Our automation group equips hand-assembly lines for die-cast latch housings. We need a mobile greasing and assembly station with a grease trolley, to stand beside a line and roll to another when models change.

1. Ten a year, in small lots. A middle-priced machine: sound bought units, nothing for show.
2. The painted housing is 110 x 200 x 88 mm with a flat underside. It weighs 1.2 kg; allow for 5 kg. Its front face leans back 30 degrees from vertical and has two straight tracks, 8 mm wide and 46 mm apart. Each takes a grease bead 50 mm long and about 3 mm thick, within 1 mm of the track's middle. The rear face has a slot 8.1 mm wide and 24 mm deep, centred 30 mm above the underside.
3. One standing operator, 10 seconds a part with loading. The part rests 800 to 950 mm above the floor. A part the wrong way round must not get greased.
4. No hand may be caught by moving parts. The greasing tool must not drop or drift if air or power fails.
5. Grease is NLGI 2 in 20-litre pails, 288 mm across the rim and 370 mm high. One pail lasts at least 40 working hours. The trolley, at most 600 x 1,300 mm, uncouples without tools.
6. Three 320 x 220 x 85 mm bins, 5 kg in each, within reach. A 3 kg hand tool hangs over the bench, with 500 mm of travel along it and 650 mm down.
7. Station: 1,150 x 1,150 mm at floor level, hoses apart; 1,450 x 1,400 mm above 1.1 m; 2,550 mm high. At most 450 kg with the trolley.
8. Supplies: single-phase 220 V, air at 0.7 MPa.
9. A crane with a lifting beam can raise the rear end for a wheel change.
10. Our own sheet-metal, welding and machining shop builds it. It cannot face a welded frame, and there is no money for dies or moulds.

## Design

**Bringing the grease to a sloping face**

The beads are straight, 50 mm long and always in the same place, so one straight stroke lays both. I could tilt the part until its tracks stand upright, but a 5 kg housing on a 30 degree slope pulls downhill with 49 N x sin 30 = 25 N before anything holds it. A small robot would do the job too, at a price that one fixed stroke can't justify. So the part lies flat, and a head tilted by 30 degrees moves two needles up the slope.

The needles also have to get out of the way. A second slide on the head draws them back 30 mm, from 2 mm off the face to 32 mm. Each slide has an air cylinder and two 12 mm hardened rods in four bronze bushes. At 0.5 MPa the head's 32 mm bore gives 0.98 x 804 mm² x 0.5 = 394 N, against about 30 N of weight and drag. That is far more than it needs, so flow controls set the pace, and a stop screw and a shock absorber end the outward stroke. The nozzle slide has a 16 mm bore and 99 N.

The stopped head is the bushes' worst case. At 0.7 MPa it is pushed with 552 N, 40 mm from the stop screw: 22 N·m. Across bush centres 19 mm apart, that puts 580 N on each bush, or 2.7 MPa on 12 x 18 mm of bronze.

**Loading and locating**

The head stands in front of the greasing position and a sloping guard plate covers it from above, so the part can't be put straight in. The nest is therefore long. The operator sets the part down in a wide bay beside the head and pushes it 220 mm to an end wall. Spring plungers keep it on the front fence, and two sensors see it arrive. A strip folded to the housing's own slope stands 5 mm off the passing face and bars a reversed part.

A tapered 7.96 mm pin then enters the rear slot by 20 mm and centres the part, with 0.07 mm of play each way in the slot. Two clamps follow. Cylinders above the part would need a bridge over the path along which it is pushed, and would nearly fill the room under the sloping plate. So they stand behind the nest and work 1:1 levers, 95 mm a side. Each presses with 240 N. The lever's slot lies level when shut, so the rod takes no side load there.

The nest is acetal, to spare the paint. Most plates, posts and blocks of fixture and head are milled 6061, and sliding pins are case-hardened. The fixture plate and the head's stand are dowelled to one 12 mm steel top plate, which keeps needles and nest in line.

**Keeping hands out**

An interlocked hood adds two movements to every cycle. A light curtain costs more and watches only one side. For the operator's own hands I choose two shrouded palm buttons, 724 mm apart between their rims, with a two-hand relay whose contacts feed every cylinder valve. From a button's rim to the nearest clamp pad is about 280 mm. At a hand speed of 1.6 m/s that allows 0.17 s to stop.

The head and nozzle slides have double pilot check valves, which trap their air when supply or coil fails. The clamps have none, so a trapped finger can be freed.

**A frame that needs no facing**

A welded mast and bench would need machined seats, which the shop can't cut. Of the station's frame only the base is welded: 60 x 120 x 3 mm tubes under a 5 mm deck, with the threads tapped in flat plates beforehand. Posts, bench and arms are 60 x 60 mm slotted aluminium, sawn and drilled in jigs, and joined mainly by M8 end screws.

With 3.1 kN shared by two side tubes over 860 mm, each sees at most 333 N·m, or about 15 MPa where access holes weaken it. Strength alone would allow a lower tube. The casters are rated at 200 kg each. Even if the station rocks on two of them, each carries about 157 kg.

To lift the rear about the front wheels, with the centre of mass near the middle, the two eyes on the cabinet take 2,845 N x 430/729 = 1.68 kN. I lead this through 6 mm plates in roof and floor and down the cabinet's side walls to four M10 bolts.

The bins sit on an arm beside the operator. The tool hangs from a spring balancer on a carriage under the top frame.

**Grease at two pressures**

Two beads 3 mm thick and 50 mm long use 0.7 ml. A 400 ml cartridge would last 570 parts, or 1.6 hours. A pail pump with a follower plate works down to the last 30 mm, where a level switch asks for a new pail. That is about 15.8 litres: some 22,000 parts, or 62 hours at 10 seconds each.

A 50:1 pump can reach 35 MPa at 0.7 MPa of air, which pushes stiff grease through a long hose but is seven times a dosing valve's rating. Everything ahead of the reducer must bear it. Pump, couplers, hose ends and bleed valve are bought for 35 MPa or more, and the hoses must be ordered for it too. The steel block on the bench panel has 5.4 mm of wall over a 13.2 mm port: 35 x 6.6 / 5.4 = 43 MPa on average and about 65 at the bore, where C45 yields at about 300. Behind the reducer there are 2 MPa, guarded by a 3 MPa relief valve. A bleed valve on the pump lets the pressure off. Two self-sealing couplers and a sensor plug free the trolley.

**Making and wiring ten a year**

Without dies, the sheet parts are laser-cut and folded, which asks for constant thickness and open corners. Cut edges of sheet and plate that hands meet in use are broken before coating, by 0.3 mm up to 3 mm of thickness and by 0.5 mm above. That includes head guard, nest gate, clamp cheeks, palm brackets and pipe plates, where a sharp edge could cut a hand that loads or cleans. The upright ends of the bin shelf's side lips are drawn sharp but filed to the same 0.3 mm, since hands lift bins past them. The other cut edges, which only a fitter meets, are deburred but drawn sharp. Milled parts keep their paired bush seats in one set-up.

Apart from the supply cord, mains stays inside the cabinet. Cylinder switches and part sensors end in one distributor on the bench. The nozzle slide's switch leads flex in a loop between two clips. Tubes rise through a 250 x 60 mm opening in the top plate.

**Assembly and service**

The base is welded and painted first. Posts and the bench frame are screwed on from below, then the casters. The valve plate goes in before the top plate. Fixture and head are built aside and dowelled down; the upper frames, shelf and rail follow. The cabinet is wired on its mounting plate and bolted down last but for the panels, which come off by their corner screws for service. For a new pail, the level rod is unscrewed from the follower plate, three clasps free the lid and the pump lifts out.

**Check against the brief**

1. Ten a year without dies or moulds: met. Cost: not costed; parts and shop hours must be priced before release.
2. Bead length: met, 50 mm of stroke. Bead position: to be tested; the pin's play in the slot alone uses 0.07 of the 1 mm. Bead thickness: to be tested, since stiff grease through a 1.4 mm needle may need a slower head. 5 kg: met; 49 N x 110 mm puts under 1 MPa on the overhanging bay's acetal, which bears some 60, with about 0.2 mm of sag at its end.
3. Cylinder strokes take 2.8 s out and back at the set speeds, which leaves 7 s for handling: to be timed. Resting height 862 mm: met. Reversed part: the strip is there, to be tried with real housings.
4. Operator's hands: to be tested by measuring the stopping time. A second person's hands are not protected, so this need is missed for bystanders. Before release, fixed screens must close in head, clamps and pin from all sides and above, but for a loading opening, and there a light curtain must cut off every cylinder valve, with the palm buttons outside it. Its distance has to be worked out from the stopping time, and it adds cost. Needles held by trapped air: to be tested for drift; if they move, their cylinders need rod locks.
5. Pail life 62 hours: met by calculation. Pail size: met, in a drum 302 mm wide inside and 465 mm high. Trolley about 530 x 1,160 mm with its wheels swung out: met. Uncoupling by hand: met.
6. Bins: about 180 N at 417 mm from the prop is 75 N·m, or about 5 MPa in an arm that yields at 170, but its twist under full bins is to be tested. The farthest bin's middle lies 264 mm behind the bench's edge: reach to be tried with short operators. Tool: 3 kg is all that the balancer carries, so a hose or cord on the tool calls for a stronger one. The rail gives 600 mm and the line 750 mm, but the full drop is free only over about the last 200 mm of the rail, in front of the loading bay. Head and bins lie under the rest, so 500 mm of travel at full drop is missed. Before release, rail, head, screens and bins must be laid out anew until 500 mm over the bench are free for a drop of 650 mm.
7. Floor about 1,030 x 1,045 mm, upper parts about 1,290 x 1,260 mm, height 2,300 mm: met as drawn, to be checked again with the screens, the light curtain and the new layout. Mass is estimated at 350 kg, 60 of it the trolley: to be weighed.
8. Supplies: met, with 140 W at 220 V and the air regulated from 0.7 down to 0.5 MPa.
9. Rear lift: 0.84 kN an eye, to be proof-loaded.
10. No facing of welded frames: met.

Weak spots that stay open: the clamps go limp once the air is dumped, so a trial must show that the part stays put and no lever falls on a hand. The top plate is as rolled, so its flatness must be measured and the fixture shimmed until the beads keep within their 1 mm.

None of the changes due before release is in the model yet: it still has the old layout of rail, head and bins, and it lacks the fixed screens and the light curtain.

design.py (build123d, millimetres) builds the pieces and their assembly, and ends with product, the parts list, where each made piece names the folder of its shop programs. Its other words: bodies: what moves as one, the first standing still; joins: how the copies of a body hold; joints: a tree, each at 0 in the pose drawn; after: joints that move first; holds_by: the pair that keeps a setting, or hand, or load; lifts_off: kept on by its weight, or free to be pulled out; stops: copies that meet at the end of a range; loops: pins that close a linkage; cables: drawn only; order: each copy with the way it comes from, and how far; show: about six seconds of the product at work; slack: loose by nature, but captive; along: threaded on before the wire is fixed; beside: lies by the product; carries: the load of its use; yearly: how many are made in a year; spec: the ratings, loads, sizes and flows of such a product; drives: what moves each axis; tools: tool points with their payload. Part 1 of 6:

FILE: design.py
"""Mobile greasing and assembly station with its grease trolley."""

import math
from collections import defaultdict
from contextlib import contextmanager
from typing import NamedTuple

from build123d import *


X, Y, Z = Vector(1, 0, 0), Vector(0, 1, 0), Vector(0, 0, 1)
BOTH = (-1, 1)
STANDING = (Align.CENTER, Align.CENTER, Align.MIN)

# ---------------------------------------------------------------- Standards
PITCH = {3: 0.5, 4: 0.7, 5: 0.8, 6: 1, 8: 1.25, 10: 1.5, 16: 2}  # ISO 261 coarse
CLEARANCE = {4: 4.5, 5: 5.5, 6: 6.6, 8: 9, 10: 11}  # ISO 273 medium
COUNTERBORE = {4: (8, 4.5), 5: (10, 5.5), 6: (11, 6.5), 8: (15, 9)}  # DIN 974
G_QUARTER, G_STUD, G_PORT = (13.16, 1.337), 12, 13  # ISO 228 G 1/4: diameter and pitch; ISO 1179 stud and full thread of its port
R_HALF, R_GAUGE, R_TAPER = (20.96, 1.814), 8.2, 16  # ISO 7 R 1/2: diameter and pitch, gauge length, taper 1:16
FINGER_GAP = 25  # ISO 13854
BUTTON_HOLE, GLAND_HOLE, STANDOFF_HOLE, CLINCH_HOLE = 22.5, 20.5, 8.7, 5.4  # IEC 60947-5-1 button, M20 gland, M6 clinch standoff, M4 clinch nut
EARTH_GLAND_HOLE = 12.5  # M12 gland
LEAD_IN, ROOT_R, PLAY = 0.5, 0.5, 0.04  # chamfer, radius under a hardened collar, running clearance
PRESS_IN_ALUMINIUM, PRESS_IN_STEEL = 0.05, 0.03  # interference of a bronze collar bush
BUSH_PLAY = PLAY + 0.03  # the bore of a pressed bush closes in by 0.03
DOWEL_FLOAT = 1  # the second dowel of a pair lies in a slot that is this much longer than wide
PLATE_BREAK, SHEET_BREAK = 0.5, 0.3  # chamfer on cut edges that a hand meets, on plate and on sheet to 3 thick


class Bore(NamedTuple):
    """A hole that enters at a point. A tapped one has its major diameter over the length of its thread."""
    at: Vector
    along: Vector
    d: float
    depth: float
    kind: str = "plain"
    thread: float = 0
    pitch: float = 0
    seat: tuple = (0, 0)
    sink: float = 0


def plain(d, depth, spots, along=-Z, kind="plain"):
    return [Bore(Vector(p), along, d, depth, kind) for p in spots]


def reamed(d, depth, spots, along=-Z):
    return [Bore(Vector(p), along, d, depth, "reamed", sink=d + 2 * LEAD_IN) for p in spots]


def clear(m, depth, spots, along=-Z, sunk=False, sink=0):
    return [Bore(Vector(p), along, CLEARANCE[m], depth, seat=COUNTERBORE[m] if sunk else (0, 0), sink=sink) for p in spots]


def tapped(m, length, spots, along=-Z, blind=False):
    d, pitch = m if isinstance(m, tuple) else (m, PITCH[m])
    return [Bore(Vector(p), along, d, length + 3 * pitch * blind, "tapped", length, pitch) for p in spots]


def grid(xs, ys, zs):
    """Every point that the given coordinates make."""
    xs, ys, zs = (v if isinstance(v, (tuple, list, range)) else (v,) for v in (xs, ys, zs))
    return [(x, y, z) for x in xs for y in ys for z in zs]


def pair(middle, pitch):
    return (middle - pitch / 2, middle + pitch / 2)


def tan(degrees):
    return math.tan(math.radians(degrees))


def polar(length, degrees, start=(0, 0)):
    return (start[0] + length * math.cos(math.radians(degrees)), start[1] + length * math.sin(math.radians(degrees)))


def facing(at, z_dir, x_dir=None):
    return Location(Plane(origin=at, x_dir=x_dir, z_dir=z_dir))


def point(place, spot):
    return (place * Pos(spot)).position


def heading(place, way):
    return point(place, way) - place.position


# ---------------------------------------------------------------- Base
BASE, MID, BASE_TOP, DECK_T = 1000, 500, 265, 5
BEAM_W, BEAM_H, BEAM_WALL, BEAM_R = 60, 120, 3, 5
RIB_T, RIB_H, RIB_XS = 5, 60, (200, 500, 760)
PAD, PAD_T = 140, 10
CASTER_H = BASE_TOP - DECK_T - BEAM_H - PAD_T
WHEEL_D, WHEEL_W, CASTER_TRAIL, CASTER_PLATE, CASTER_PITCH = 100, 32, 30, (100, 85, 4), (80, 60)
CASTER_HOLES = clear(8, CASTER_PLATE[2], grid(pair(0, CASTER_PITCH[0]), pair(0, CASTER_PITCH[1]), CASTER_H - CASTER_PLATE[2]), Z)
PAD_HOLES = tapped(8, PAD_T, [(h.at.X, h.at.Y, PAD_T) for h in CASTER_HOLES])

# ---------------------------------------------------------------- Frame: 60 x 60 profile, slot 8, on a 30 grid
BAR, HALF, SLOT_PITCH, CORE_D = 60, 30, 30, 6.8
SLOT_W, SLOT_LIP, SLOT_ROOM, SLOT_FLOOR, SLOT_DEPTH, BAR_R = 8.2, 2.2, 16.5, 9, 9, 2
END_THREAD, KEY_HOLE = 20, 6
SLOTS = pair(0, SLOT_PITCH)
SIDES = (HALF, BASE - HALF)
SPAN = BASE - 2 * BAR
HEIGHT, MAST_X = 2300, 420
MAST_FRONT, MAST_REAR, ARM_Z = MAST_X + HALF, MAST_X - HALF, HEIGHT - HALF
ARM_L, BRACE_REACH, BRACE_SCREW, BRACE_GRIP = 445, 230, 30, 12
ARM_TIP_X = MAST_REAR + ARM_L - HALF
BENCH_TOP, TOP_T = 712, 12
BENCH_BAR_Z = BENCH_TOP - TOP_T - HALF
BENCH_L, LEG_L, LEG_X, REAR_BAR_X = BASE - MAST_FRONT, BENCH_BAR_Z - HALF - BASE_TOP, BASE - HALF, 510
RAISED_L, RAISED_TOP = 245, 1062
RAISED_LEG_X = MAST_FRONT + RAISED_L - HALF
TIE_BAR_Z = RAISED_TOP - HALF - 8
SHELF_ARM_L, SHELF_ARM_TOP, PROP_X = 830, 1330, 540
GUSSET, GUSSET_W, GUSSET_T, GUSSET_SCREW = 65, 28, 5, 40
GUSSET_HOLES = clear(6, GUSSET_T, [(GUSSET_SCREW, 0, GUSSET_T)]) + clear(6, GUSSET_T, [(GUSSET_T, 0, GUSSET_SCREW)], -X)
BRACE_L = BRACE_REACH * math.sqrt(2) - BAR
CAP_T = 3


class Bar(NamedTuple):
    """A length of profile: which ends (0, 1) are tapped, and which of them carry screws whose heads lie in another bar's slots."""
    length: float
    places: list
    tapped: tuple
    joined: tuple


ALONG_X, ALONG_Y = Rot(0, 90, 0), Rot(-90, 0, 0)
BARS = {
    "Mast post": Bar(HEIGHT - BAR - BASE_TOP, [Pos(MAST_X, y, BASE_TOP) for y in SIDES], (0, 1), (1,)),
    "Bench leg": Bar(LEG_L, [Pos(LEG_X, y, BASE_TOP) for y in SIDES], (0, 1), (1,)),
    "Bench side bar": Bar(BENCH_L, [Pos(MAST_FRONT, y, BENCH_BAR_Z) * ALONG_X for y in SIDES], (0,), (0,)),
    "Cross bar": Bar(SPAN, [Pos(x, BAR, z) * ALONG_Y for x, z in ((REAR_BAR_X, BENCH_BAR_Z), (LEG_X, BENCH_BAR_Z), (MAST_X, TIE_BAR_Z), (MAST_X, ARM_Z), (ARM_TIP_X, ARM_Z))], (0, 1), (0, 1)),
    "Raised leg": Bar(RAISED_TOP - BAR - BENCH_TOP, [Pos(RAISED_LEG_X, y, BENCH_TOP) for y in SIDES], (1,), (1,)),
    "Raised bar": Bar(RAISED_L, [Pos(MAST_FRONT, y, RAISED_TOP - HALF) * ALONG_X for y in SIDES], (0,), (0,)),
    "Top arm": Bar(ARM_L, [Pos(MAST_REAR, y, ARM_Z) * ALONG_X for y in SIDES], (), ()),
    "Shelf arm": Bar(SHELF_ARM_L, [Pos(MAST_FRONT, SIDES[1], SHELF_ARM_TOP - HALF) * ALONG_X], (0,), (0,)),
    "Shelf prop": Bar(SHELF_ARM_TOP - BAR - RAISED_TOP, [Pos(PROP_X, SIDES[1], RAISED_TOP)], (0, 1), (0, 1)),
}


def end_screws(bar, place):
    """Two button head screws in opposite cores of each joined end."""
    return [place * facing((s, s, bar.length + SLOT_LIP if end else -SLOT_LIP), Z if end else -Z) for end in bar.joined for s in SLOTS]


def bar_holes(name):
    """A bar's tapped cores, and a key hole over each screw head that lies in its slots."""
    bar, keys = BARS[name], {}
    heads = [head for other in BARS.values() for place in other.places for head in end_screws(other, place)]
    for head in (place.inverse() * head for place in bar.places for head in heads):
        at, way = (Vector(*(round(v, 3) for v in u)) for u in (head.position, heading(head, Z)))
        if max(abs(at.X), abs(at.Y)) < HALF and 0 < at.Z < bar.length:
            keys[tuple(at - way * at.dot(way))] = Bore(at + way * (BAR - SLOT_LIP), -way, KEY_HOLE, BAR)
    cores = [h for end in bar.tapped for h in tapped(8, END_THREAD, grid(SLOTS, SLOTS, end * bar.length), -Z if end else Z)]
    return [*keys.values(), *cores]


def brace_seats():
    """Where each brace screw leaves its mitre, with z pointing back to its head."""
    along = BRACE_SCREW / math.sqrt(2)
    return [facing((HALF - along, y, s * (BRACE_L / 2 + HALF - along)), (1, 0, -s), Y) for s in BOTH for y in SLOTS]


# ---------------------------------------------------------------- Bench panels
PANEL_T, PANEL_GAP, PANEL_SCREW = 1.5, 0.5, 17
SIDE_BAY = BENCH_L - BAR
CLEAT, CLEAT_T, CLEAT_L = 30, 5, LEG_L - 4
CLEAT_SLOT_HOLES = clear(6, CLEAT_T, grid(CLEAT_T, HALF + SLOTS[0] - PANEL_T, pair(0, 250)), -X)
CLEAT_HOLES = CLEAT_SLOT_HOLES + tapped(5, CLEAT_T, grid(PANEL_SCREW, 0, pair(0, LEG_L - 2 * PANEL_SCREW)), Y)
GREASE_BLOCK, GREASE_BLOCK_AT, GREASE_PORT_X = (50, 38, 26), (-136, -165), 4
GREASE_BLOCK_SCREWS = clear(5, GREASE_BLOCK[2], [(17, 11, GREASE_BLOCK[2]), (17, -11, GREASE_BLOCK[2])], sunk=True)
GREASE_BLOCK_HOLES = (GREASE_BLOCK_SCREWS + tapped(G_QUARTER, G_PORT, [(-GREASE_BLOCK[0] / 2, 0, 14)], X, blind=True) + plain(6, 27, [(-GREASE_BLOCK[0] / 2, 0, 14)], X)
                      + tapped(G_QUARTER, G_PORT, [(GREASE_PORT_X, 0, 0)], Z, blind=True))


def panel_screws(bay):
    return clear(5, PANEL_T, grid(pair(0, bay - 2 * PANEL_SCREW), pair(0, LEG_L - 2 * PANEL_SCREW), PANEL_T))


# ---------------------------------------------------------------- Two-hand control and bench stop
# ISO 13851: the palm buttons are 724 apart between their rims, 14 deep in their shrouds, and 313 behind the bench's edge, out of reach of knee and hip.
BUTTON_BOX, BUTTON_BOX_WALL = (80, 80, 50), 3
BUTTON_BOX_SCREWS = clear(4, BUTTON_BOX_WALL, grid(pair(0, 52), 0, BUTTON_BOX_WALL))
BUTTON_LID_SCREWS = clear(4, BUTTON_BOX_WALL, grid(pair(0, 66), pair(0, 66), BUTTON_BOX[2] + BUTTON_BOX_WALL))
BUTTON_BOX_THREADS = tapped(4, 8, [(h.at.X, h.at.Y, BUTTON_BOX[2]) for h in BUTTON_LID_SCREWS])
BUTTON_BOX_GLAND = Bore(Vector(0, BUTTON_BOX[1] / 2, 26), -Y, GLAND_HOLE, BUTTON_BOX_WALL)
PALM_X, PALM_Z, PALM_INSET, PALM_BRACKET_T, PALM_FLANGE = 606, 988, 48, 3, 86
PALM_SLOT_HOLES = clear(6, PALM_BRACKET_T, grid(pair(RAISED_LEG_X - PALM_X, SLOT_PITCH), PALM_BRACKET_T, 0), -Y)
PALM_BRACKET_HOLES = PALM_SLOT_HOLES + clear(4, PALM_BRACKET_T, [(0, PALM_INSET + h.at.X, 0) for h in BUTTON_BOX_SCREWS], -X)
SHROUD_D, SHROUD_H, SHROUD_T = 80, 42, 2
BENCH_STOP_AT, STOP_GROMMET, STOP_GROMMET_X = Vector(865, 820, BENCH_TOP), 16, 768
BENCH_STOP = Pos(BENCH_STOP_AT) * Rot(0, 0, 90)

# ---------------------------------------------------------------- Sloping plate
SLOPE, SLOPE_T, SLOPE_L, SLOPE_LIP, SLOPE_TIP = 33, 1.5, 425, 32, (757, RAISED_TOP + 3)
SLOPE_UP = Vector(polar(1, 90 - SLOPE))
SLOPE_SIDE_T, SLOPE_STRIP, SLOPE_REAR = 2, 34, 356
SLOPE_SIDE_HOLES = (clear(6, SLOPE_SIDE_T, grid(MAST_X + SLOTS[1], (1100, 1230), SLOPE_SIDE_T))
                    + clear(6, SLOPE_SIDE_T, [(610, RAISED_TOP - HALF + SLOTS[1], SLOPE_SIDE_T)]))

# ---------------------------------------------------------------- Bins
BIN, BIN_WALL, BIN_RIM, BINS, BIN_TILT, BIN_X = (220, 320, 85), 2.5, 9, 3, 25, 626
SHELF_T, SHELF_REACH, SHELF_LIP, SHELF_L = 3, 248, 22, BINS * (BIN[0] + 1) + 2
SHELF_FRONT = polar(-SHELF_REACH, BIN_TILT)  # from the arm's upper near edge
SHELF_UP = Vector(polar(1, 90 + BIN_TILT))
SHELF_TAB, SHELF_TAB_AT = 160, 130  # end tabs: length, and middle from the front
SHELF_HOLES = clear(6, SHELF_T, [(BAR + SHELF_T, -HALF + s, z) for z in pair(SHELF_L / 2, 540) for s in SLOTS], -X)

# ---------------------------------------------------------------- Cabinet
CAB_X, CAB_D, CAB_H, CAB_T, CAB_FLANGE = 54, 294, 1275, 2, 25
CAB_W = 700
CABINET = Pos(CAB_X, MID, BASE_TOP)
DOOR_D, DOOR_GAP, DOOR_LIFT, DOOR_T, DOOR_SWING = 22, 4, 10, 1.5, 120
DOOR_INSET, SEAL_W, SEAL_H = 3, 12, 6
DOOR_W, DOOR_H = CAB_W - 2 * DOOR_INSET, CAB_H - DOOR_LIFT - DOOR_INSET
HINGE_ZS, HINGE_OUT = (130, 640, 1150), 6  # the knuckles stand beside the seam, not in it
LOCK_Y, LOCK_Z = CAB_W / 2 - 55, 640
LOCK_FLATS, LOCK_HOLE, LOCK_HOLE_FLATS = 20, 22.5, 20.2  # quarter-turn housing M22 x 1.5 and its standard double-D cut-out
CAM_L, CAM_W, CAM_T, CAM_SQUARE, CAM_EDGE, CAM_RAMP = 46, 20, 4, 8, 1.5, 25
CAM_TIP, CAM_TIP_RAMP = 1, 12
CAM_WASHER = (5.3, 15, 1.2)  # DIN 9021 M5, covers the cam's square hole
EYE_SPOTS = grid(CAB_D / 2, pair(0, CAB_W - 70), 0)
BOSS_D, BOSS_H, BOSS_SPIGOT = 36, 12, 28
EYE_PLATE = (CAB_D - 20, CAB_W - 2 * CAB_T - 2 * EYE_SPOTS[1][1], 6)  # leads an eye's load into the side wall
CAB_FLOOR_HOLES = clear(10, CAB_T, grid(pair(CAB_D / 2, 194), [y for _, y, _ in EYE_SPOTS], CAB_T))
FLOOR_PLATE = (EYE_PLATE[0], 100, EYE_PLATE[2])  # leads that load on from the side wall to the floor bolts
FLOOR_PLATE_Y = CAB_W / 2 - CAB_T - FLOOR_PLATE[1] / 2
FLOOR_PLATE_HOLES = clear(10, FLOOR_PLATE[2], [(h.at.X - CAB_D / 2, h.at.Y - FLOOR_PLATE_Y, FLOOR_PLATE[2]) for h in CAB_FLOOR_HOLES if h.at.Y > 0])
FLOOR_WASHER = (10.5, 20, 2)  # ISO 7089 M10
STANDOFF_L = 20
MOUNT_W, MOUNT_H, MOUNT_T, MOUNT_Z = 620, 1060, 2, 685
MOUNT = CABINET * facing((CAB_D - STANDOFF_L - MOUNT_T, 0, MOUNT_Z), -X, -Y)
MOUNT_SCREWS = clear(6, MOUNT_T, grid(pair(0, MOUNT_W - 40), pair(0, MOUNT_H - 26), 0))
DIN_L, DIN_W, DIN_H, DIN_ROWS = 500, 35, 7.5, (360, 120, -120, -360)  # EN 60715 rail 35 x 7.5
DUCT_W, DUCT_H, DUCT_T, DUCT_PITCH, DUCT_ROWS, DUCT_X = 40, 60, 2, 20, (480, 240, 0, -240, -480), 280
DUCT_L, RISER_L = 2 * DUCT_X - DUCT_W - 2, 1000
DIN_HOLES = clear(4, 1, grid(pair(0, 440), 0, 1))
DUCT_HOLES = clear(4, DUCT_T, grid(pair(0, 420), 0, DUCT_T))
RISER_HOLES = clear(4, DUCT_T, grid(pair(0, 820), 0, DUCT_T))
DIN_PLACES, DUCT_PLACES = [Pos(0, y) for y in DIN_ROWS], [Pos(0, y) for y in DUCT_ROWS]
RISER_PLACES = [Pos(s * DUCT_X, 0) * Rot(0, 0, 90) for s in BOTH]
MOUNT_CLINCH = plain(CLINCH_HOLE, MOUNT_T, [point(place, (h.at.X, 0, 0)) for places, holes in ((DIN_PLACES, DIN_HOLES), (DUCT_PLACES, DUCT_HOLES), (RISER_PLACES, RISER_HOLES))
                                            for place in places for h in holes])
WIRE_Z = 28  # height of the wiring above the mounting plate
FIELD_XS, FIELD_Z = (140, 80, 20, -40, -100, -160, -220, 200, -260), 70  # glands toward the bench, the last for earth
SIDE_GLANDS = [(CAB_D - STANDOFF_L - MOUNT_T - WIRE_Z, CAB_W / 2, MOUNT_Z + DUCT_ROWS[0]), (150, CAB_W / 2, 100)]  # box, mains
MAIN_SWITCH = (150, CAB_W / 2, 1000)
EARTH_X, EARTH_ZS, EARTH_BAR = 44, (42, 192), (12, 8, 180)
EARTH_STUDS = tapped(6, EARTH_BAR[1], grid(0, EARTH_BAR[1] / 2, range(-50, 51, 20)), -Y)
EARTH_BAR_HOLES = EARTH_STUDS + tapped(5, EARTH_BAR[1], grid(0, EARTH_BAR[1] / 2, pair(0, EARTH_ZS[1] - EARTH_ZS[0])), -Y)
EARTH_SCREWS = clear(5, CAB_T, grid(EARTH_X, -CAB_W / 2, EARTH_ZS), Y)
CAB_GLANDS = ([Bore(Vector(CAB_D, -x, FIELD_Z), -X, EARTH_GLAND_HOLE if x == FIELD_XS[-1] else GLAND_HOLE, CAB_T) for x in FIELD_XS]
              + plain(GLAND_HOLE, CAB_T, SIDE_GLANDS, -Y))
CAB_STANDOFFS = plain(STANDOFF_HOLE, CAB_T, [(CAB_D, -h.at.X, MOUNT_Z + h.at.Y) for h in MOUNT_SCREWS], -X)
CAB_HOLES = EARTH_SCREWS + CAB_GLANDS + CAB_STANDOFFS + plain(BUTTON_HOLE, CAB_T, [MAIN_SWITCH], -Y)
DOOR_STUD = (-DOOR_GAP - DOOR_D + DOOR_T, -CAB_W / 2 + 120, 230)  # earth stud
SHELL_STUD, MOUNT_STUD = (120, CAB_T - CAB_W / 2, 240), (240, -515, 0)  # earth studs
DEVICES = {  # rail, place along it, width, height, depth
    "Main breaker": (0, -190, 36, 82, 70), "Power supply": (0, -30, 76, 124, 112), "Fuse block": (0, 140, 56, 72, 60),
    "Controller": (1, -90, 176, 90, 86), "Input module": (1, 90, 56, 90, 86),
    "Stop relay": (2, -190, 45, 100, 114), "Relay bank": (2, -90, 124, 80, 66), "Two hand relay": (2, 50, 45, 100, 114),
    "Terminal block": (3, FIELD_XS[:-1], 56, 56, 48)}

# ---------------------------------------------------------------- Operator box
BOX_X, BOX_D, BOX_Z, BOX_H, BOX_T, BOX_FLANGE, BOX_PLATE_T = MAST_FRONT + 2, 195, 1520, 345, 1.5, 20, 3
BOX_W = 270
BOX = Pos(BOX_X + BOX_D, BASE - BAR + BOX_W / 2, BOX_Z) * Rot(0, 0, 180)
BOX_SPOTS = grid((BOX_X + 40, BOX_X + BOX_D - 42), pair(BOX_Z + BOX_H / 2, 255), BOX_PLATE_T)
BOX_PLATE_SLOT_HOLES = clear(6, BOX_PLATE_T, grid(pair(MAST_X, SLOT_PITCH), pair(BOX_Z + BOX_H / 2, 250), BOX_PLATE_T))
BOX_PLATE_SCREWS = clear(5, BOX_PLATE_T, BOX_SPOTS)
BOX_FRONT_SCREWS = clear(4, BOX_T, grid(pair(0, BOX_W - 24), pair(0, BOX_H - 40), BOX_T))
BOX_CLINCH = plain(CLINCH_HOLE, BOX_T, [(BOX_T, h.at.X, BOX_H / 2 + h.at.Y) for h in BOX_FRONT_SCREWS], -X)
BOX_HOLES = BOX_CLINCH + clear(5, BOX_T, [(BOX_X + BOX_D - x, BOX_W / 2, z - BOX_Z) for x, z, _ in BOX_SPOTS], -Y)
BOX_BUTTONS, STOP_BUTTON, BOX_GLAND = grid(pair(0, 120), (115, 55, -5, -60), BOX_T), (-60, -122, BOX_T), (38, 60, 0)  # places across the front

# ---------------------------------------------------------------- Tool rail
RAIL_W, RAIL_H, RAIL_L, RAIL_WALL, RAIL_SLOT, RAIL_Z = 54, 82, 720, 2, 16, 2152
HANGER_T, HANGER_H, HANGER_FOOT, HANGER_HEAD, HANGER_FLANGE = 2, HEIGHT - BAR - RAIL_Z + 2, 58, 72, 30
RAIL = Pos(ARM_TIP_X, MID, RAIL_Z)
CARRIAGE, CARRIAGE_TRAVEL, ROLLER, AXLE_PITCH = (30, 90, 12), 600, (6, 19, 6), 50
BUFFER_L, AXLE_Z = (RAIL_L - CARRIAGE[1] - CARRIAGE_TRAVEL) / 2, RAIL_WALL + ROLLER[1] / 2
REEL_D, REEL_W, REEL_AXIS = 68, 44, 34.5
REEL_HOLES = clear(4, 3, grid(0, pair(0, REEL_D + 12), 3))
RAIL_WINDOW = plain(30, RAIL_WALL, [(RAIL_W / 2, AXLE_Z + CARRIAGE[2] / 2 + REEL_AXIS, -CARRIAGE_TRAVEL / 2)], -X)  # a key sets the reel's tension through it
CARRIAGE_HOLES = (reamed(ROLLER[0], CARRIAGE[0], grid(CARRIAGE[0] / 2, pair(0, AXLE_PITCH), CARRIAGE[2] / 2), -X)
                  + tapped(4, CARRIAGE[2], [(0, h.at.Y, CARRIAGE[2]) for h in REEL_HOLES]) + plain(14, CARRIAGE[2], [(0, 0, CARRIAGE[2])]))
HOOK_Z, LINE_TRAVEL = 1780, 750
TOOL_PLACE = 560  # carriage travel to the free bench in front of the loading bay, where the tool is used


def hanger_holes(hand):
    return clear(6, HANGER_T, grid(SLOTS, hand * 19, HANGER_H - 2 - HANGER_T), Z)


# ---------------------------------------------------------------- Air supply
PIPE_D, PIPE_WALL, PIPE_X, PIPE_Z, PIPE_L, PIPE_THREAD = 21.3, 2.6, 333, 670, 724, 14
PIPE_END_D = R_HALF[0] - R_GAUGE / R_TAPER
PIPE_END = [(PIPE_END_D / 2 - 1, 0), ((PIPE_END_D + 1 / R_TAPER) / 2, 1), (PIPE_D / 2, (PIPE_D - PIPE_END_D) * R_TAPER)]  # chamfer and cone of the thread
PIPE_PLATE, PIPE_PLATE_ZS, U_BOLT_PITCH = (156, 80, 4), (859, 1299), PIPE_D + 6
PIPE_Y = -PIPE_PLATE[2] - PIPE_D / 2
PIPE_PLATE_SLOT_HOLES = clear(6, PIPE_PLATE[2], grid(-HALF + SLOTS[1], pair(0, 58), PIPE_PLATE[2]))
U_BOLT_HOLES = clear(6, PIPE_PLATE[2], grid(pair(PIPE_X - MAST_FRONT, U_BOLT_PITCH), 0, PIPE_PLATE[2]))
FILTER_AT, FILTER_PORT = Vector(342, 78, 474), 31
FILTER_HOLES = clear(6, 3, grid(MAST_REAR - 3 - FILTER_AT.X, HALF + SLOTS[1] - FILTER_AT.Y, pair(0, 30)), X)
AIR_BLOCK, AIR_BLOCK_AT = (88, 50, 22), Vector(308, 95, BASE_TOP)
AIR_BLOCK_SCREWS = clear(5, AIR_BLOCK[2], grid(0, pair(0, 32), AIR_BLOCK[2]), sunk=True)
AIR_BLOCK_HOLES = AIR_BLOCK_SCREWS + [h for s in BOTH for spot in [[(s * AIR_BLOCK[0] / 2, 0, AIR_BLOCK[2] / 2)]]
                                      for h in tapped(G_QUARTER, G_PORT, spot, X * -s, blind=True) + plain(8, AIR_BLOCK[0] / 2 + 1, spot, X * -s)]
CLIP_PLACES = [Pos(spot) for spot in [(432, AIR_BLOCK_AT.Y, BASE_TOP), *grid((560, 700), BENCH_STOP_AT.Y, BASE_TOP)]]  # pump air, bench stop
CLIP_HOLES, CLIP_Z = clear(5, 3, [(0, 14, 3)]), BASE_TOP + AIR_BLOCK[2] / 2
PAN = (112, 96, 46)
VALVE_PLATE, VALVE_FOOT, VALVE_FACE = (410, 340, 2), 50, Vector(500, 670, BASE_TOP)
VALVE_WALL = facing(VALVE_FACE, Y, Z)  # x up, y toward the front, z out of the plate
STATIONS, STATION_PITCH, PORT_ZS = 6, 20, (20, 44)
WALL_UNITS = {"Valve manifold": (250, 140, 140), "Dump valve": (120, 64, 26), "Pressure switch": (120, 110, 16), "Lubricator": (120, 156, 26), "Grease reducer": (270, 280, 40)}  # up, along, screw pitch
VALVE_FOOT_HOLES = clear(5, VALVE_PLATE[2], grid(VALVE_PLATE[2], (40, 205, 370), -30), -X)
VALVE_WALL_HOLES = {name: clear(5, VALVE_PLATE[2], grid(x, pair(y, pitch), -VALVE_PLATE[2]), Z) for name, (x, y, pitch) in WALL_UNITS.items()}


# ---------------------------------------------------------------- Cylinders
class Ram(NamedTuple):
    """An air cylinder: its front face is z = 0, and its rod's shoulder stands at reach when drawn in."""
    bore: float
    stroke: float
    side: float
    length: float
    rod: float
    reach: float
    thread: tuple
    thread_l: float
    bolts: float = 0


PIN_RAM = Ram(20, 25, 36, 56, 10, 15, (8, 1.25), 12, 25.5)
CLAMP_RAM = Ram(25, 50, 40, 110, 10, 11, (10, 1.25), 22, 56)
HEAD_RAM = Ram(32, 50, 45, 83, 12, 7, (10, 1.25), 19, 34)
NOZZLE_RAM = Ram(16, 30, 20, 70, 6, 22, (6, 1), 16)  # ISO 6432, nose M16 x 1.5
PORT_IN, PISTON_L, END_WALL = 7, 12, 10

# ---------------------------------------------------------------- Tilted head: z runs up the slope, -x toward the part
TILT = 30
HEAD = Pos(885, MID, 916) * Rot(0, -TILT, 0)
SLIDE_T, SLIDE_W, HEAD_PLATE_H, FOOT_T = 18, 112, 106, 12
ROD_D, ROD_L, ROD_PITCH, ROD_SEAT = 12, 96, 84, 4
ROD_YS = pair(0, ROD_PITCH)
BUSH_D, BUSH_L, BUSH_COLLAR, BUSH_COLLAR_L = 16, 8.5, 20, 9.5
HEAD_RAM_X, HEAD_ROD_X, GUIDE_Z, GUIDE_EARS, GUIDE_W = -85, -118, -40, (-87, -35), 132
FOOT_END, EAR_XS, EAR_DOWEL_XS = HEAD_ROD_X - 12, pair(sum(GUIDE_EARS) / 2, 18), pair(sum(GUIDE_EARS) / 2, 40)
NOZZLE_Z, NOZZLE_ROD_Z, CARRIER_GAP, CARRIER_T, CARRIER_TOP = 49, 28, 12, 12, 96
NEEDLE_YS, NEEDLE_REACH, DOSER = pair(0, 46), 107, (36, 24, 58)
YOKE, STOP_Y = (18, 104, 8), 22
HEAD_COUPLING, NOZZLE_COUPLING = (19, 14, 16), (14, 10, 5)  # across flats, neck, hub length
COUPLING_FLANGE, COUPLING_FLOAT = 4, 0.2
HEAD_BLOCK, HEAD_BLOCK_X, CHEEK_T = (120, 32, 123), 835, 20
CHEEK_YS, CHEEK_Z = pair(MID, GUIDE_W + CHEEK_T), BENCH_TOP + HEAD_BLOCK[2]
CHEEK_OUTLINE = [(-24, 0), (58, 0), (58, 15), (37, 15), (37, 66), (19, 90), (-1, 80), (-1, 29), (-24, 29)]
CHEEK_FEET = clear(6, 29, [(-14, 29, CHEEK_T / 2)], -Y) + clear(6, 15, [(49, 15, CHEEK_T / 2)], -Y)
CHEEK_EARS, CHEEK_DOWELS = ([(p.X - HEAD_BLOCK_X, p.Z - CHEEK_Z) for p in (point(HEAD, (x, 0, GUIDE_Z + SLIDE_T / 2)) for x in xs)] for xs in (EAR_XS, EAR_DOWEL_XS))
CHEEK_FOOT_DOWEL = 25
CHEEK_HOLES = (CHEEK_FEET + clear(6, CHEEK_T, [(*p, CHEEK_T) for p in CHEEK_EARS]) + reamed(5, CHEEK_T, [(*p, CHEEK_T) for p in CHEEK_DOWELS])
               + reamed(6, 11, [(CHEEK_FOOT_DOWEL, 0, CHEEK_T / 2)], Y))
GUARD, GUARD_ZS = (GUIDE_W + CHEEK_T + HEAD_BLOCK[1], 190, 3), (35, 90)
GUARD_RELIEF = (SLIDE_W + 2 * FINGER_GAP, 28)  # leaves a finger's room beside and under the lowered foot
GUARD_HOLES = clear(5, GUARD[2], grid(pair(0, GUIDE_W + CHEEK_T), GUARD_ZS, GUARD[2]))
CHECK, CHECK_XS, CHECK_Z = (40, 56, 16), pair(0, 14), 7  # double pilot check valve and its two lines
CHECK_HOLES = clear(4, CHECK[2], grid(pair(0, 30), 0, CHECK[2]))
HEAD_BLOCK_PITCH, HEAD_BLOCK_DOWEL, ARCH_X, ARCH = 56, -18, 39, (24, 14)  # tubes and leads pass under the arch
NOZZLE_CHECK_AT = (-20, 84)
HEAD_BLOCK_HOLES = (tapped(8, 16, grid(pair(HEAD_BLOCK_DOWEL, HEAD_BLOCK_PITCH), 0, HEAD_BLOCK[1] / 2), Y, blind=True) + reamed(8, 14, [(HEAD_BLOCK_DOWEL, 0, HEAD_BLOCK[1] / 2)], Y)
                    + tapped(6, 14, [(h.at.X, HEAD_BLOCK[2], HEAD_BLOCK[1] / 2) for h in CHEEK_FEET], -Y, blind=True)
                    + reamed(6, 11, [(CHEEK_FOOT_DOWEL, HEAD_BLOCK[2], HEAD_BLOCK[1] / 2)], -Y)
                    + tapped(5, 11, grid(HEAD_BLOCK[0] / 2, GUARD_ZS, HEAD_BLOCK[1] / 2), -X, blind=True)
                    + tapped(4, 11, [(NOZZLE_CHECK_AT[0] + h.at.X, NOZZLE_CHECK_AT[1], 0) for h in CHECK_HOLES], Z, blind=True))
GUIDE_RAM_SCREWS = clear(6, SLIDE_T, grid(pair(HEAD_RAM_X, HEAD_RAM.bolts), pair(0, HEAD_RAM.bolts), SLIDE_T), sunk=True)
EAR_DOWELS, EAR_SLOTS = ([h for s in BOTH for h in reamed(5, 11, [(x, s * GUIDE_W / 2, SLIDE_T / 2)], Y * -s)] for x in EAR_DOWEL_XS)
GUIDE_PLATE_HOLES = (GUIDE_RAM_SCREWS + plain(24, SLIDE_T, [(HEAD_RAM_X, 0, SLIDE_T)]) + reamed(BUSH_D, SLIDE_T, grid(HEAD_ROD_X, ROD_YS, SLIDE_T))
                     + [h for s in BOTH for h in tapped(6, 13, grid(EAR_XS, s * GUIDE_W / 2, SLIDE_T / 2), Y * -s, blind=True)] + EAR_DOWELS)
FOOT_ROD_SCREWS = clear(6, FOOT_T, grid(HEAD_ROD_X, ROD_YS, FOOT_T))
FOOT_SCREWS = clear(6, FOOT_T, grid(SLIDE_T / 2, pair(0, 44), 0), Z, sunk=True)
FOOT_HOLES = FOOT_ROD_SCREWS + FOOT_SCREWS + plain(ROD_D, ROD_SEAT, grid(HEAD_ROD_X, ROD_YS, 0), Z, "seat") + reamed(6, FOOT_T, [(SLIDE_T / 2, 0, FOOT_T)])
NOSE_HOLE = Bore(Vector(0, NOZZLE_Z, 0), Z, 16.2, SLIDE_T, seat=(36, 10))  # the cylinder is turned to its place, then locked by its nose nut
HEAD_CLIP = Pos(0, 97, SLIDE_T) * Rot(0, 0, 180)  # the nozzle switches' leads flex between it and a clip on the bench
HEAD_PLATE_HOLES = (reamed(BUSH_D, SLIDE_T, grid(ROD_YS, NOZZLE_ROD_Z, SLIDE_T)) + [NOSE_HOLE] + tapped(5, 11, [point(HEAD_CLIP, (0, h.at.Y, 0)) for h in CLIP_HOLES], blind=True)
                    + tapped(6, 14, [(h.at.Y, 0, SLIDE_T / 2) for h in FOOT_SCREWS], Y, blind=True) + reamed(6, 12, [(0, 0, SLIDE_T / 2)], Y))
CARRIER_ROD_SCREWS = clear(6, CARRIER_T, grid(ROD_YS, NOZZLE_ROD_Z, 0), Z)
DOSER_SCREW_ZS = (18, 38)
DOSER_SCREWS = clear(4, CARRIER_T, grid(NEEDLE_YS, [NOZZLE_Z + z for z in DOSER_SCREW_ZS], CARRIER_T), sunk=True)
CARRIER_HOLES = CARRIER_ROD_SCREWS + DOSER_SCREWS + plain(ROD_D, ROD_SEAT, grid(ROD_YS, NOZZLE_ROD_Z, CARRIER_T), kind="seat")
YOKE_SCREWS = clear(6, YOKE[2], grid(0, ROD_YS, YOKE[2]))
YOKE_HOLES = YOKE_SCREWS + tapped(6, YOKE[2], [(0, STOP_Y, YOKE[2])]) + tapped((8, 1), YOKE[2], [(0, -STOP_Y, YOKE[2])])
ROD_HOLES = tapped(6, 11, [(0, 0, ROD_L)], blind=True) + tapped(6, 11, [(0, 0, 0)], Z, blind=True)

# ---------------------------------------------------------------- Nest and workpiece
FIXTURE_X, FIXTURE = 610, (320, 320, 20)
FIXTURE_TOP = BENCH_TOP + FIXTURE[2]
WORK_X, WORK_Z, WORK = 691, 862, (110, 200, 88)
WORK_REAR, WORK_FACE = WORK_X - WORK[0] / 2, NEEDLE_REACH + NOZZLE_RAM.stroke + 2
NEST, NEST_AT, NEST_DEPTH, NEST_PLAY, NEST_LEAD_IN, TABLE = (136, 460, 30), (-6, -110), 10, 0.8, 1.5, (128, 240, 15)
# The part is set down in a wide bay beside the head, and pushed along the flared rear fence to the end wall.
BAY_END, BAY_FLARE, FLARE_YS, SENSOR_BAY = -330, 12, (-115, -80), (28, 12)
NEST_Z = WORK_Z + NEST_DEPTH - NEST[2]
TABLE_Z = NEST_Z - TABLE[2]
PILLAR_D = 28
SENSOR_YS, NEST_DOWEL_YS = (-30, WORK[1] / 2 - 2), pair(0, 160)  # the far sensor is covered only when the part is home
GATE_Y, GATE_W, GATE_T, GATE_L, GATE_GAP = -76, 28, 3, 55, 5  # it follows the part's slope, and bars a part that is the wrong way round
GATE_LINE = point(HEAD, (GATE_GAP - WORK_FACE, 0, 0))
GATE_KNEE = GATE_LINE.Z + (GATE_LINE.X - WORK_X - TABLE[0] / 2) / tan(TILT) - TABLE_Z
GATE_HOLES = clear(5, GATE_T, grid(GATE_T, pair(0, 14), TABLE[2] / 2), -X)
WASHER = (6.4, 12, 1.6)  # ISO 7089 M6
NEST_SCREWS = [h._replace(seat=COUNTERBORE[8]) for h in clear(6, NEST[2] - NEST_DEPTH, grid(pair(0, 60), pair(0, 110), NEST[2] - NEST_DEPTH))]
# Two ball plungers in the rear fence keep the part on the front fence, which sets x
PLUNGER_D, PLUNGER_L, PLUNGER_BALL, PLUNGER_YS, PLUNGER_Z = 8, 18, 4.5, pair(0, 80), NEST[2] - NEST_DEPTH + 4.2
NEST_REAR, FRONT_FENCE, REAR_FENCE = NEST_AT[0] - NEST[0] / 2, WORK[0] / 2, -WORK[0] / 2 - NEST_PLAY
NEST_SLOT, = reamed(8, 11, [(0, NEST_DOWEL_YS[0], 0)], Z)  # the acetal grows more than its table
NEST_HOLES = (NEST_SCREWS + plain(12, NEST[2] - NEST_DEPTH, grid(0, SENSOR_YS, NEST[2] - NEST_DEPTH))
              + reamed(8, NEST[2] - NEST_DEPTH, [(0, NEST_DOWEL_YS[1], NEST[2] - NEST_DEPTH)])
              + tapped(PLUNGER_D, REAR_FENCE - NEST_REAR, grid(NEST_REAR, PLUNGER_YS, PLUNGER_Z), X))
TABLE_SCREWS = clear(8, TABLE[2], grid(pair(0, 90), pair(0, 196), TABLE[2]), sunk=True)
TABLE_HOLES = (TABLE_SCREWS + tapped(6, TABLE[2], [(h.at.X, h.at.Y, TABLE[2]) for h in NEST_SCREWS])
               + tapped((8, 1), TABLE[2], grid(0, SENSOR_YS, TABLE[2])) + reamed(8, TABLE[2], grid(0, NEST_DOWEL_YS, TABLE[2]))
               + tapped(5, 11, [(TABLE[0] / 2, GATE_Y + h.at.Y, h.at.Z) for h in GATE_HOLES], -X, blind=True))

# ---------------------------------------------------------------- Clamps
CLAMP_X, CLAMP_YS, CLAMP_BEAM, CLAMP_BEAM_Z = 470, pair(0, 140), (46, 216, 50), 782
CLAMP_FACE = CLAMP_BEAM_Z + CLAMP_BEAM[2] + CLAMP_RAM.length
CLEVIS, CLEVIS_PIN_Z, CLEVIS_FLOOR, CLEVIS_GAP, CLEVIS_LIFT = (24, 20, 46), 36, 18, 12.4, 18
LEVER_ARM, LEVER_T, LEVER_H, LEVER_HUB, LEVER_DROP, PIN_D = 95, 12, 20, 30, 12, 8
PIVOT_X, PIVOT_Z = CLAMP_X + LEVER_ARM, CLAMP_FACE + CLEVIS_LIFT + CLEVIS_PIN_Z + CLAMP_RAM.stroke / 2
LEVER_SWING = 2 * math.degrees(math.atan(CLAMP_RAM.stroke / 2 / LEVER_ARM))
LEVER_SLOT = [(x - LEVER_ARM, CLAMP_RAM.stroke / 2) for x in (5.5, -2)]  # level when shut, so that the rod takes no side load
PAD_SQUEEZE = 1.5  # the pad meets the part this far before the stroke ends; set at the spindle
CLAMP_POST, CLAMP_CHEEK_T, CLAMP_CHEEK_Z, CLAMP_BOLT_Z = (66, 160, 20), 6, 850, 880
LEVER_BUSH_D, LEVER_BUSH_L, LEVER_BUSH_COLLAR, LEVER_BUSH_COLLAR_L = 12, 5.8, 18, (CLAMP_POST[2] - LEVER_T) / 2 - 0.1
PIN_HEAD, CLIP_GROOVE, PIN_TAIL = (12, 2.5), (6, 0.75), 3  # groove for DIN 6799 6
PIN_END_ROOM = 1.2  # under the clip, for cheeks as rolled and the radius under the head
PIVOT_GRIP, CLEVIS_GRIP = CLAMP_POST[2] + 2 * CLAMP_CHEEK_T + PIN_END_ROOM, CLEVIS[0] + PIN_END_ROOM
LEVER_HOLES = reamed(LEVER_BUSH_D, LEVER_T, [(0, 0, LEVER_T)]) + tapped(8, LEVER_H, [(LEVER_ARM, LEVER_H / 2 - LEVER_DROP, LEVER_T / 2)], -Y)
CLAMP_CHEEK_BOLTS = clear(6, CLAMP_CHEEK_T, grid(pair(0, 40), CLAMP_BOLT_Z - PIVOT_Z, CLAMP_CHEEK_T))
CLAMP_CHEEK_DOWELS = reamed(6, CLAMP_CHEEK_T, grid(pair(0, 48), CLAMP_CHEEK_Z + 11 - PIVOT_Z, CLAMP_CHEEK_T))
CLAMP_CHEEK_HOLES = CLAMP_CHEEK_BOLTS + CLAMP_CHEEK_DOWELS + reamed(PIN_D, CLAMP_CHEEK_T, [(0, 0, CLAMP_CHEEK_T)])
CLAMP_POST_PITCH = 40
CLAMP_POST_HOLES = (clear(6, CLAMP_POST[2], [(h.at.X, CLAMP_BOLT_Z - FIXTURE_TOP, CLAMP_POST[2]) for h in CLAMP_CHEEK_BOLTS])
                    + reamed(6, CLAMP_POST[2], [(h.at.X, h.at.Y + PIVOT_Z - FIXTURE_TOP, CLAMP_POST[2]) for h in CLAMP_CHEEK_DOWELS])
                    + tapped(8, 17, grid(pair(0, CLAMP_POST_PITCH), 0, CLAMP_POST[2] / 2), Y, blind=True))
CLAMP_BEAM_SCREWS = clear(8, CLAMP_BEAM[2], grid(0, CLAMP_YS, CLAMP_BEAM[2]), sunk=True)
CLAMP_BEAM_HOLES = CLAMP_BEAM_SCREWS + tapped(6, 13, [(0, v, CLAMP_BEAM[2]) for y in CLAMP_YS for v in pair(y, CLAMP_RAM.bolts)], blind=True)
CLAMP_FLANGE_HOLES = clear(6, 6, grid(pair(0, CLAMP_RAM.bolts), 0, 6 - CLAMP_RAM.length))
CLEVIS_HOLES = reamed(PIN_D, CLEVIS[0], [(CLEVIS[0] / 2, CLEVIS_PIN_Z, CLEVIS[1] / 2)], -X) + tapped(CLAMP_RAM.thread, CLEVIS_FLOOR + 2, [(0, 0, CLEVIS[1] / 2)], Y)

# ---------------------------------------------------------------- Locating pin
PIN_Z, PIN_OUT, PIN_SOCKET = 892, 22, 14
SHAFT_D, SHAFT_L, SHOULDER_D, SHOULDER_L, PIN_BUSH_D = 16, 76, 24, 16, 22
U_BLOCK, U_REAR, U_FRONT, U_FLOOR, U_AXIS = (80, 52, 40), 12, 24, 16, 32
SHAFT_X = WORK_REAR - 5 - PIN_OUT - SHAFT_L
U_X, U_Z = SHAFT_X - PIN_RAM.reach, PIN_Z - U_AXIS
U_SCREWS = clear(6, U_FLOOR, grid((23, 45), U_FLOOR, U_BLOCK[2] / 2), -Y, sunk=True)
U_BLOCK_HOLES = (U_SCREWS + reamed(PIN_BUSH_D, U_FRONT, [(U_BLOCK[0], U_AXIS, U_BLOCK[2] / 2)], -X) + plain(25, U_REAR, [(0, U_AXIS, U_BLOCK[2] / 2)], X)
                 + tapped(5, U_REAR, grid(0, pair(U_AXIS, PIN_RAM.bolts), pair(U_BLOCK[2] / 2, PIN_RAM.bolts)), X)
                 + tapped(5, 10, [(U_BLOCK[0] - U_FRONT / 2, U_BLOCK[1], U_BLOCK[2] / 2)], -Y))
PIN_RAM_SCREWS = clear(5, PIN_RAM.length, grid(pair(0, PIN_RAM.bolts), pair(0, PIN_RAM.bolts), -PIN_RAM.length), Z)
BRACKET_H, BRACKET_L, BRACKET_LEG, BRACKET_FLANGE, BRACKET_WEB = U_Z - FIXTURE_TOP, 88, 24, 18, 10
BRACKET_HOLES = (tapped(6, 12, [(h.at.X, BRACKET_H, h.at.Z) for h in U_SCREWS], -Y, blind=True)
                 + tapped(8, 17, grid(BRACKET_L - BRACKET_LEG / 2, 0, pair(U_BLOCK[2] / 2, 20)), Y, blind=True))
SHAFT_HOLES = (tapped(PIN_RAM.thread, 14, [(0, 0, 0)], Z, blind=True) + reamed(PIN_D, PIN_SOCKET, [(0, 0, SHAFT_L)])
               + tapped(4, 5, [(SHAFT_D / 2, 0, SHAFT_L - 6)], -X) + plain(4, 5, [(SHOULDER_D / 2, 0, SHOULDER_L / 2)], -X))  # the last takes a tommy bar

# ---------------------------------------------------------------- Fixture plate and top plate
FIXTURE_SCREWS = clear(8, FIXTURE[2], grid(pair(0, 280), pair(0, 284), FIXTURE[2]), sunk=True)
FIXTURE_DOWEL, FIXTURE_SLOT = reamed(8, FIXTURE[2], grid(0, pair(0, 284), FIXTURE[2]))
FIXTURE_STUDS = clear(8, FIXTURE[2], grid(CLAMP_X - FIXTURE_X, CLAMP_YS, 0) + grid(pair(PIVOT_X - FIXTURE_X, CLAMP_POST_PITCH), CLAMP_YS, 0)
                      + grid(U_X + BRACKET_L - BRACKET_LEG / 2 - FIXTURE_X, pair(0, 20), 0) + [(WORK_X + h.at.X - FIXTURE_X, h.at.Y, 0) for h in TABLE_SCREWS], Z, sunk=True)
FIXTURE_HOLES = FIXTURE_SCREWS + [FIXTURE_DOWEL] + FIXTURE_STUDS
GROMMET, GROMMET_AT = (250, 60), (692, VALVE_FACE.Y + sum(PORT_ZS) / 2)
HEAD_CHECK = Pos(HEAD_BLOCK_X + ARCH_X, 636, BENCH_TOP)
LEAD_CLIPS = [Pos(840, 386, BENCH_TOP) * Rot(0, 0, 180), Pos(812, 622, BENCH_TOP)]  # leads of the head's and the nozzle's switches
HUB_AT, HUB, HUB_PORTS, HUB_PITCH = Vector(622, 305, BENCH_TOP), (214, 30, 18), 12, 15
HUB_HOLES = clear(4, HUB[2], [(s * (HUB[0] / 2 - 8), s * 10, HUB[2]) for s in BOTH])
TOP_SCREWS = clear(6, TOP_T, grid((560, 850), pair(MID, SPAN + SLOT_PITCH), TOP_T) + grid((REAR_BAR_X + SLOTS[1], LEG_X + SLOTS[0]), pair(MID, 540), TOP_T), sink=13.5)
HEAD_BOLTS = clear(8, TOP_T, grid(pair(HEAD_BLOCK_X + HEAD_BLOCK_DOWEL, HEAD_BLOCK_PITCH), CHEEK_YS, 0), Z)
HEAD_DOWELS = reamed(8, TOP_T, grid(HEAD_BLOCK_X + HEAD_BLOCK_DOWEL, CHEEK_YS, TOP_T))
GUSSET_YS = pair(MID, BASE - SLOT_PITCH)
BENCH_EARTH, BASE_EARTHS = (MAST_FRONT + 14, 840, 0), grid((425, 386, 464), 840, DECK_T)  # studs for the feed, the mast and the bench

TOP_HOLES = (TOP_SCREWS + HEAD_BOLTS + HEAD_DOWELS + plain(STOP_GROMMET, TOP_T, [(STOP_GROMMET_X, BENCH_STOP_AT.Y, TOP_T)])
             + tapped(8, TOP_T, [(FIXTURE_X + h.at.X, MID + h.at.Y, TOP_T) for h in FIXTURE_SCREWS])
             + reamed(8, TOP_T, [(FIXTURE_X + h.at.X, MID + h.at.Y, TOP_T) for h in (FIXTURE_DOWEL, FIXTURE_SLOT)])
             + tapped(6, TOP_T, grid(RAISED_LEG_X - HALF - GUSSET_SCREW, GUSSET_YS, TOP_T) + [(*BENCH_EARTH[:2], TOP_T)])
             + [h for m, place, holes in ((4, Pos(HUB_AT), HUB_HOLES), (4, HEAD_CHECK, CHECK_HOLES), (4, BENCH_STOP, BUTTON_BOX_SCREWS), *((5, clip, CLIP_HOLES) for clip in LEAD_CLIPS))
                for h in tapped(m, TOP_T, [(p.X, p.Y, TOP_T) for p in (point(place, hole.at) for hole in holes)])])
POST_BOLTS, LEG_BOLTS = (clear(8, DECK_T, [p for y in SIDES for p in grid(pair(x, SLOT_PITCH), pair(y, SLOT_PITCH), 0)], Z) for x in (MAST_X, LEG_X))
DECK_HOLES = (POST_BOLTS + LEG_BOLTS + clear(10, DECK_T, [(CAB_X + h.at.X, MID + h.at.Y, DECK_T) for h in CAB_FLOOR_HOLES])
              + tapped(5, DECK_T, [(p.X, p.Y, DECK_T) for p in (point(VALVE_WALL, h.at) for h in VALVE_FOOT_HOLES)])
              + tapped(5, DECK_T, [(AIR_BLOCK_AT.X, AIR_BLOCK_AT.Y + h.at.Y, DECK_T) for h in AIR_BLOCK_SCREWS] + [(p.X, p.Y, DECK_T) for p in (point(place, CLIP_HOLES[0].at) for place in CLIP_PLACES)]))
ACCESS_D = 15  # key and screw pass through the beams to the deck
SIDE_BEAM_HOLES = plain(ACCESS_D, BEAM_H, [p for x in (MAST_X, LEG_X) for p in grid(pair(x - MID, SLOT_PITCH), SLOTS, BEAM_H / 2)])
PAD_ACCESS = plain(ACCESS_D, PAD_T, grid(pair(PAD / 2 - HALF, SLOT_PITCH), pair(HALF - PAD / 2, SLOT_PITCH), PAD_T))
BEAM_PLUG_T = 3

# ---------------------------------------------------------------- Trolley and pump
TROLLEY = Pos(-487, 540, 182)
TRAY, TRAY_SKIRT, TRAY_T = (510, 1010), 60, 3
HANDLE_D, HANDLE_WALL, HANDLE_R, HANDLE_W, HANDLE_KNEE, HANDLE_H, HANDLE_LEAN = 33.7, 2.6, 55, 450, 345, 880, 16
HANDLE_Y, TUBE_FOOT = 30 - TRAY[1] / 2, CASTER_H + PAD_T - TROLLEY.position.Z  # the tubes pass through the deck and stand on the caster pads
GUARD_D, GUARD_WALL, GUARD_Z, GUARD_L = 26.9, 2.3, 182, 410
COPE = 13.6  # from a leg's axis to the tips of the tube that is coped to it
POST_H = 105
DRUM_D, DRUM_H, DRUM_T, LID_T = 304, 465, 1, 2
DRUM = TROLLEY * Pos(10, -280, 0)
PUMP = DRUM * Pos(0, 0, DRUM_H + LID_T)
PAIL_D, PAIL_H, GREASE_H = 280, 370, 290
BAIL_Z, BAIL_R, BAIL_H, BAIL_WIRE = 345, 148, 175, 4
PUMP_STROKE, PUMP_BORE, PUMP_ROD, PUMP_H, SUCTION_D, SUCTION_L = 60, 63, 9, 186, 30, 450
PUMP_SCREWS = clear(6, LID_T, [(*polar(32, a), -LID_T) for a in range(45, 360, 90)], Z)
LEVEL_SPOT, LEVEL_L, DOG_D, DOG_L = (-22, -78), 525, 13, 64
LEVEL_SWITCH = Pos(*LEVEL_SPOT, 24) * Rot(0, 0, 115) * facing((DOG_D / 2 + 1, 0, 0), -X, Z)  # the rod's dog reaches it with 30 of grease left
LEVEL_LUG = (-14, -6)
CLASP_ANGLES, CLASP_ZS = (-60, 60, 180), (DRUM_H - 85, DRUM_H - 60)


# ================================================================ Features
def brick(xs, ys, zs, mode=Mode.ADD):
    with Locations((min(xs), min(ys), min(zs))):
        Box(abs(xs[1] - xs[0]), abs(ys[1] - ys[0]), abs(zs[1] - zs[0]), align=Align.MIN, mode=mode)


def boss(at, along, d, length, mode=Mode.ADD):
    with Locations(facing(at, along)):
        Cylinder(d / 2, length, align=STANDING, mode=mode)


def hexagon(at, along, flats, length, mode=Mode.ADD):
    with BuildSketch(Plane(at, z_dir=along)) as section:
        RegularPolygon(flats / 2, 6, major_radius=False)
    extrude(section.sketch, length, mode=mode)


def outline(corners, radius=0):
    """A polygon; a corner may give its own radius as a third number."""
    turn = sum(a[0] * b[1] - a[1] * b[0] for a, b in zip(corners, [*corners[1:], corners[0]]))
    with BuildSketch() as shape:
        Polygon(*[c[:2] for c in (corners if turn > 0 else corners[::-1])], align=None)
        for corner in corners:
            if r := corner[2] if len(corner) > 2 else radius:
                fillet(shape.vertices().sort_by_distance((*corner[:2], 0))[0], r)
    return shape.sketch


def oblong(width, height, radius=0, at=(0, 0)):
    (x0, x1), (y0, y1) = pair(at[0], width), pair(at[1], height)
    return outline([(x0, y0), (x1, y0), (x1, y1), (x0, y1)], radius)


def turned(profile, mode=Mode.ADD):
    """Revolves corners (radius, z) about z."""
    revolve(Plane.XZ * outline(profile), Axis.Z, mode=mode)


def folded(path, t):
    """The section of a sheet that lies left of the path, bent at an inside radius of one thickness."""
    spots = [Vector(p) for p in path]
    ways = [(b - a).normalized() for a, b in zip(spots, spots[1:])]
    near, far = [], []
    for spot, before, after in zip(spots, [ways[0], *ways], [*ways, ways[-1]]):
        turn, shifted = before.cross(after).Z, spot + Z.cross(before + after) * (t / (1 + before.dot(after)))
        radii = (0, 0) if abs(turn) < 1e-9 else (2 * t, t) if turn > 0 else (t, 2 * t)
        near.append((spot.X, spot.Y, radii[0]))
        far.append((shifted.X, shifted.Y, radii[1]))
    return outline(near + far[::-1])
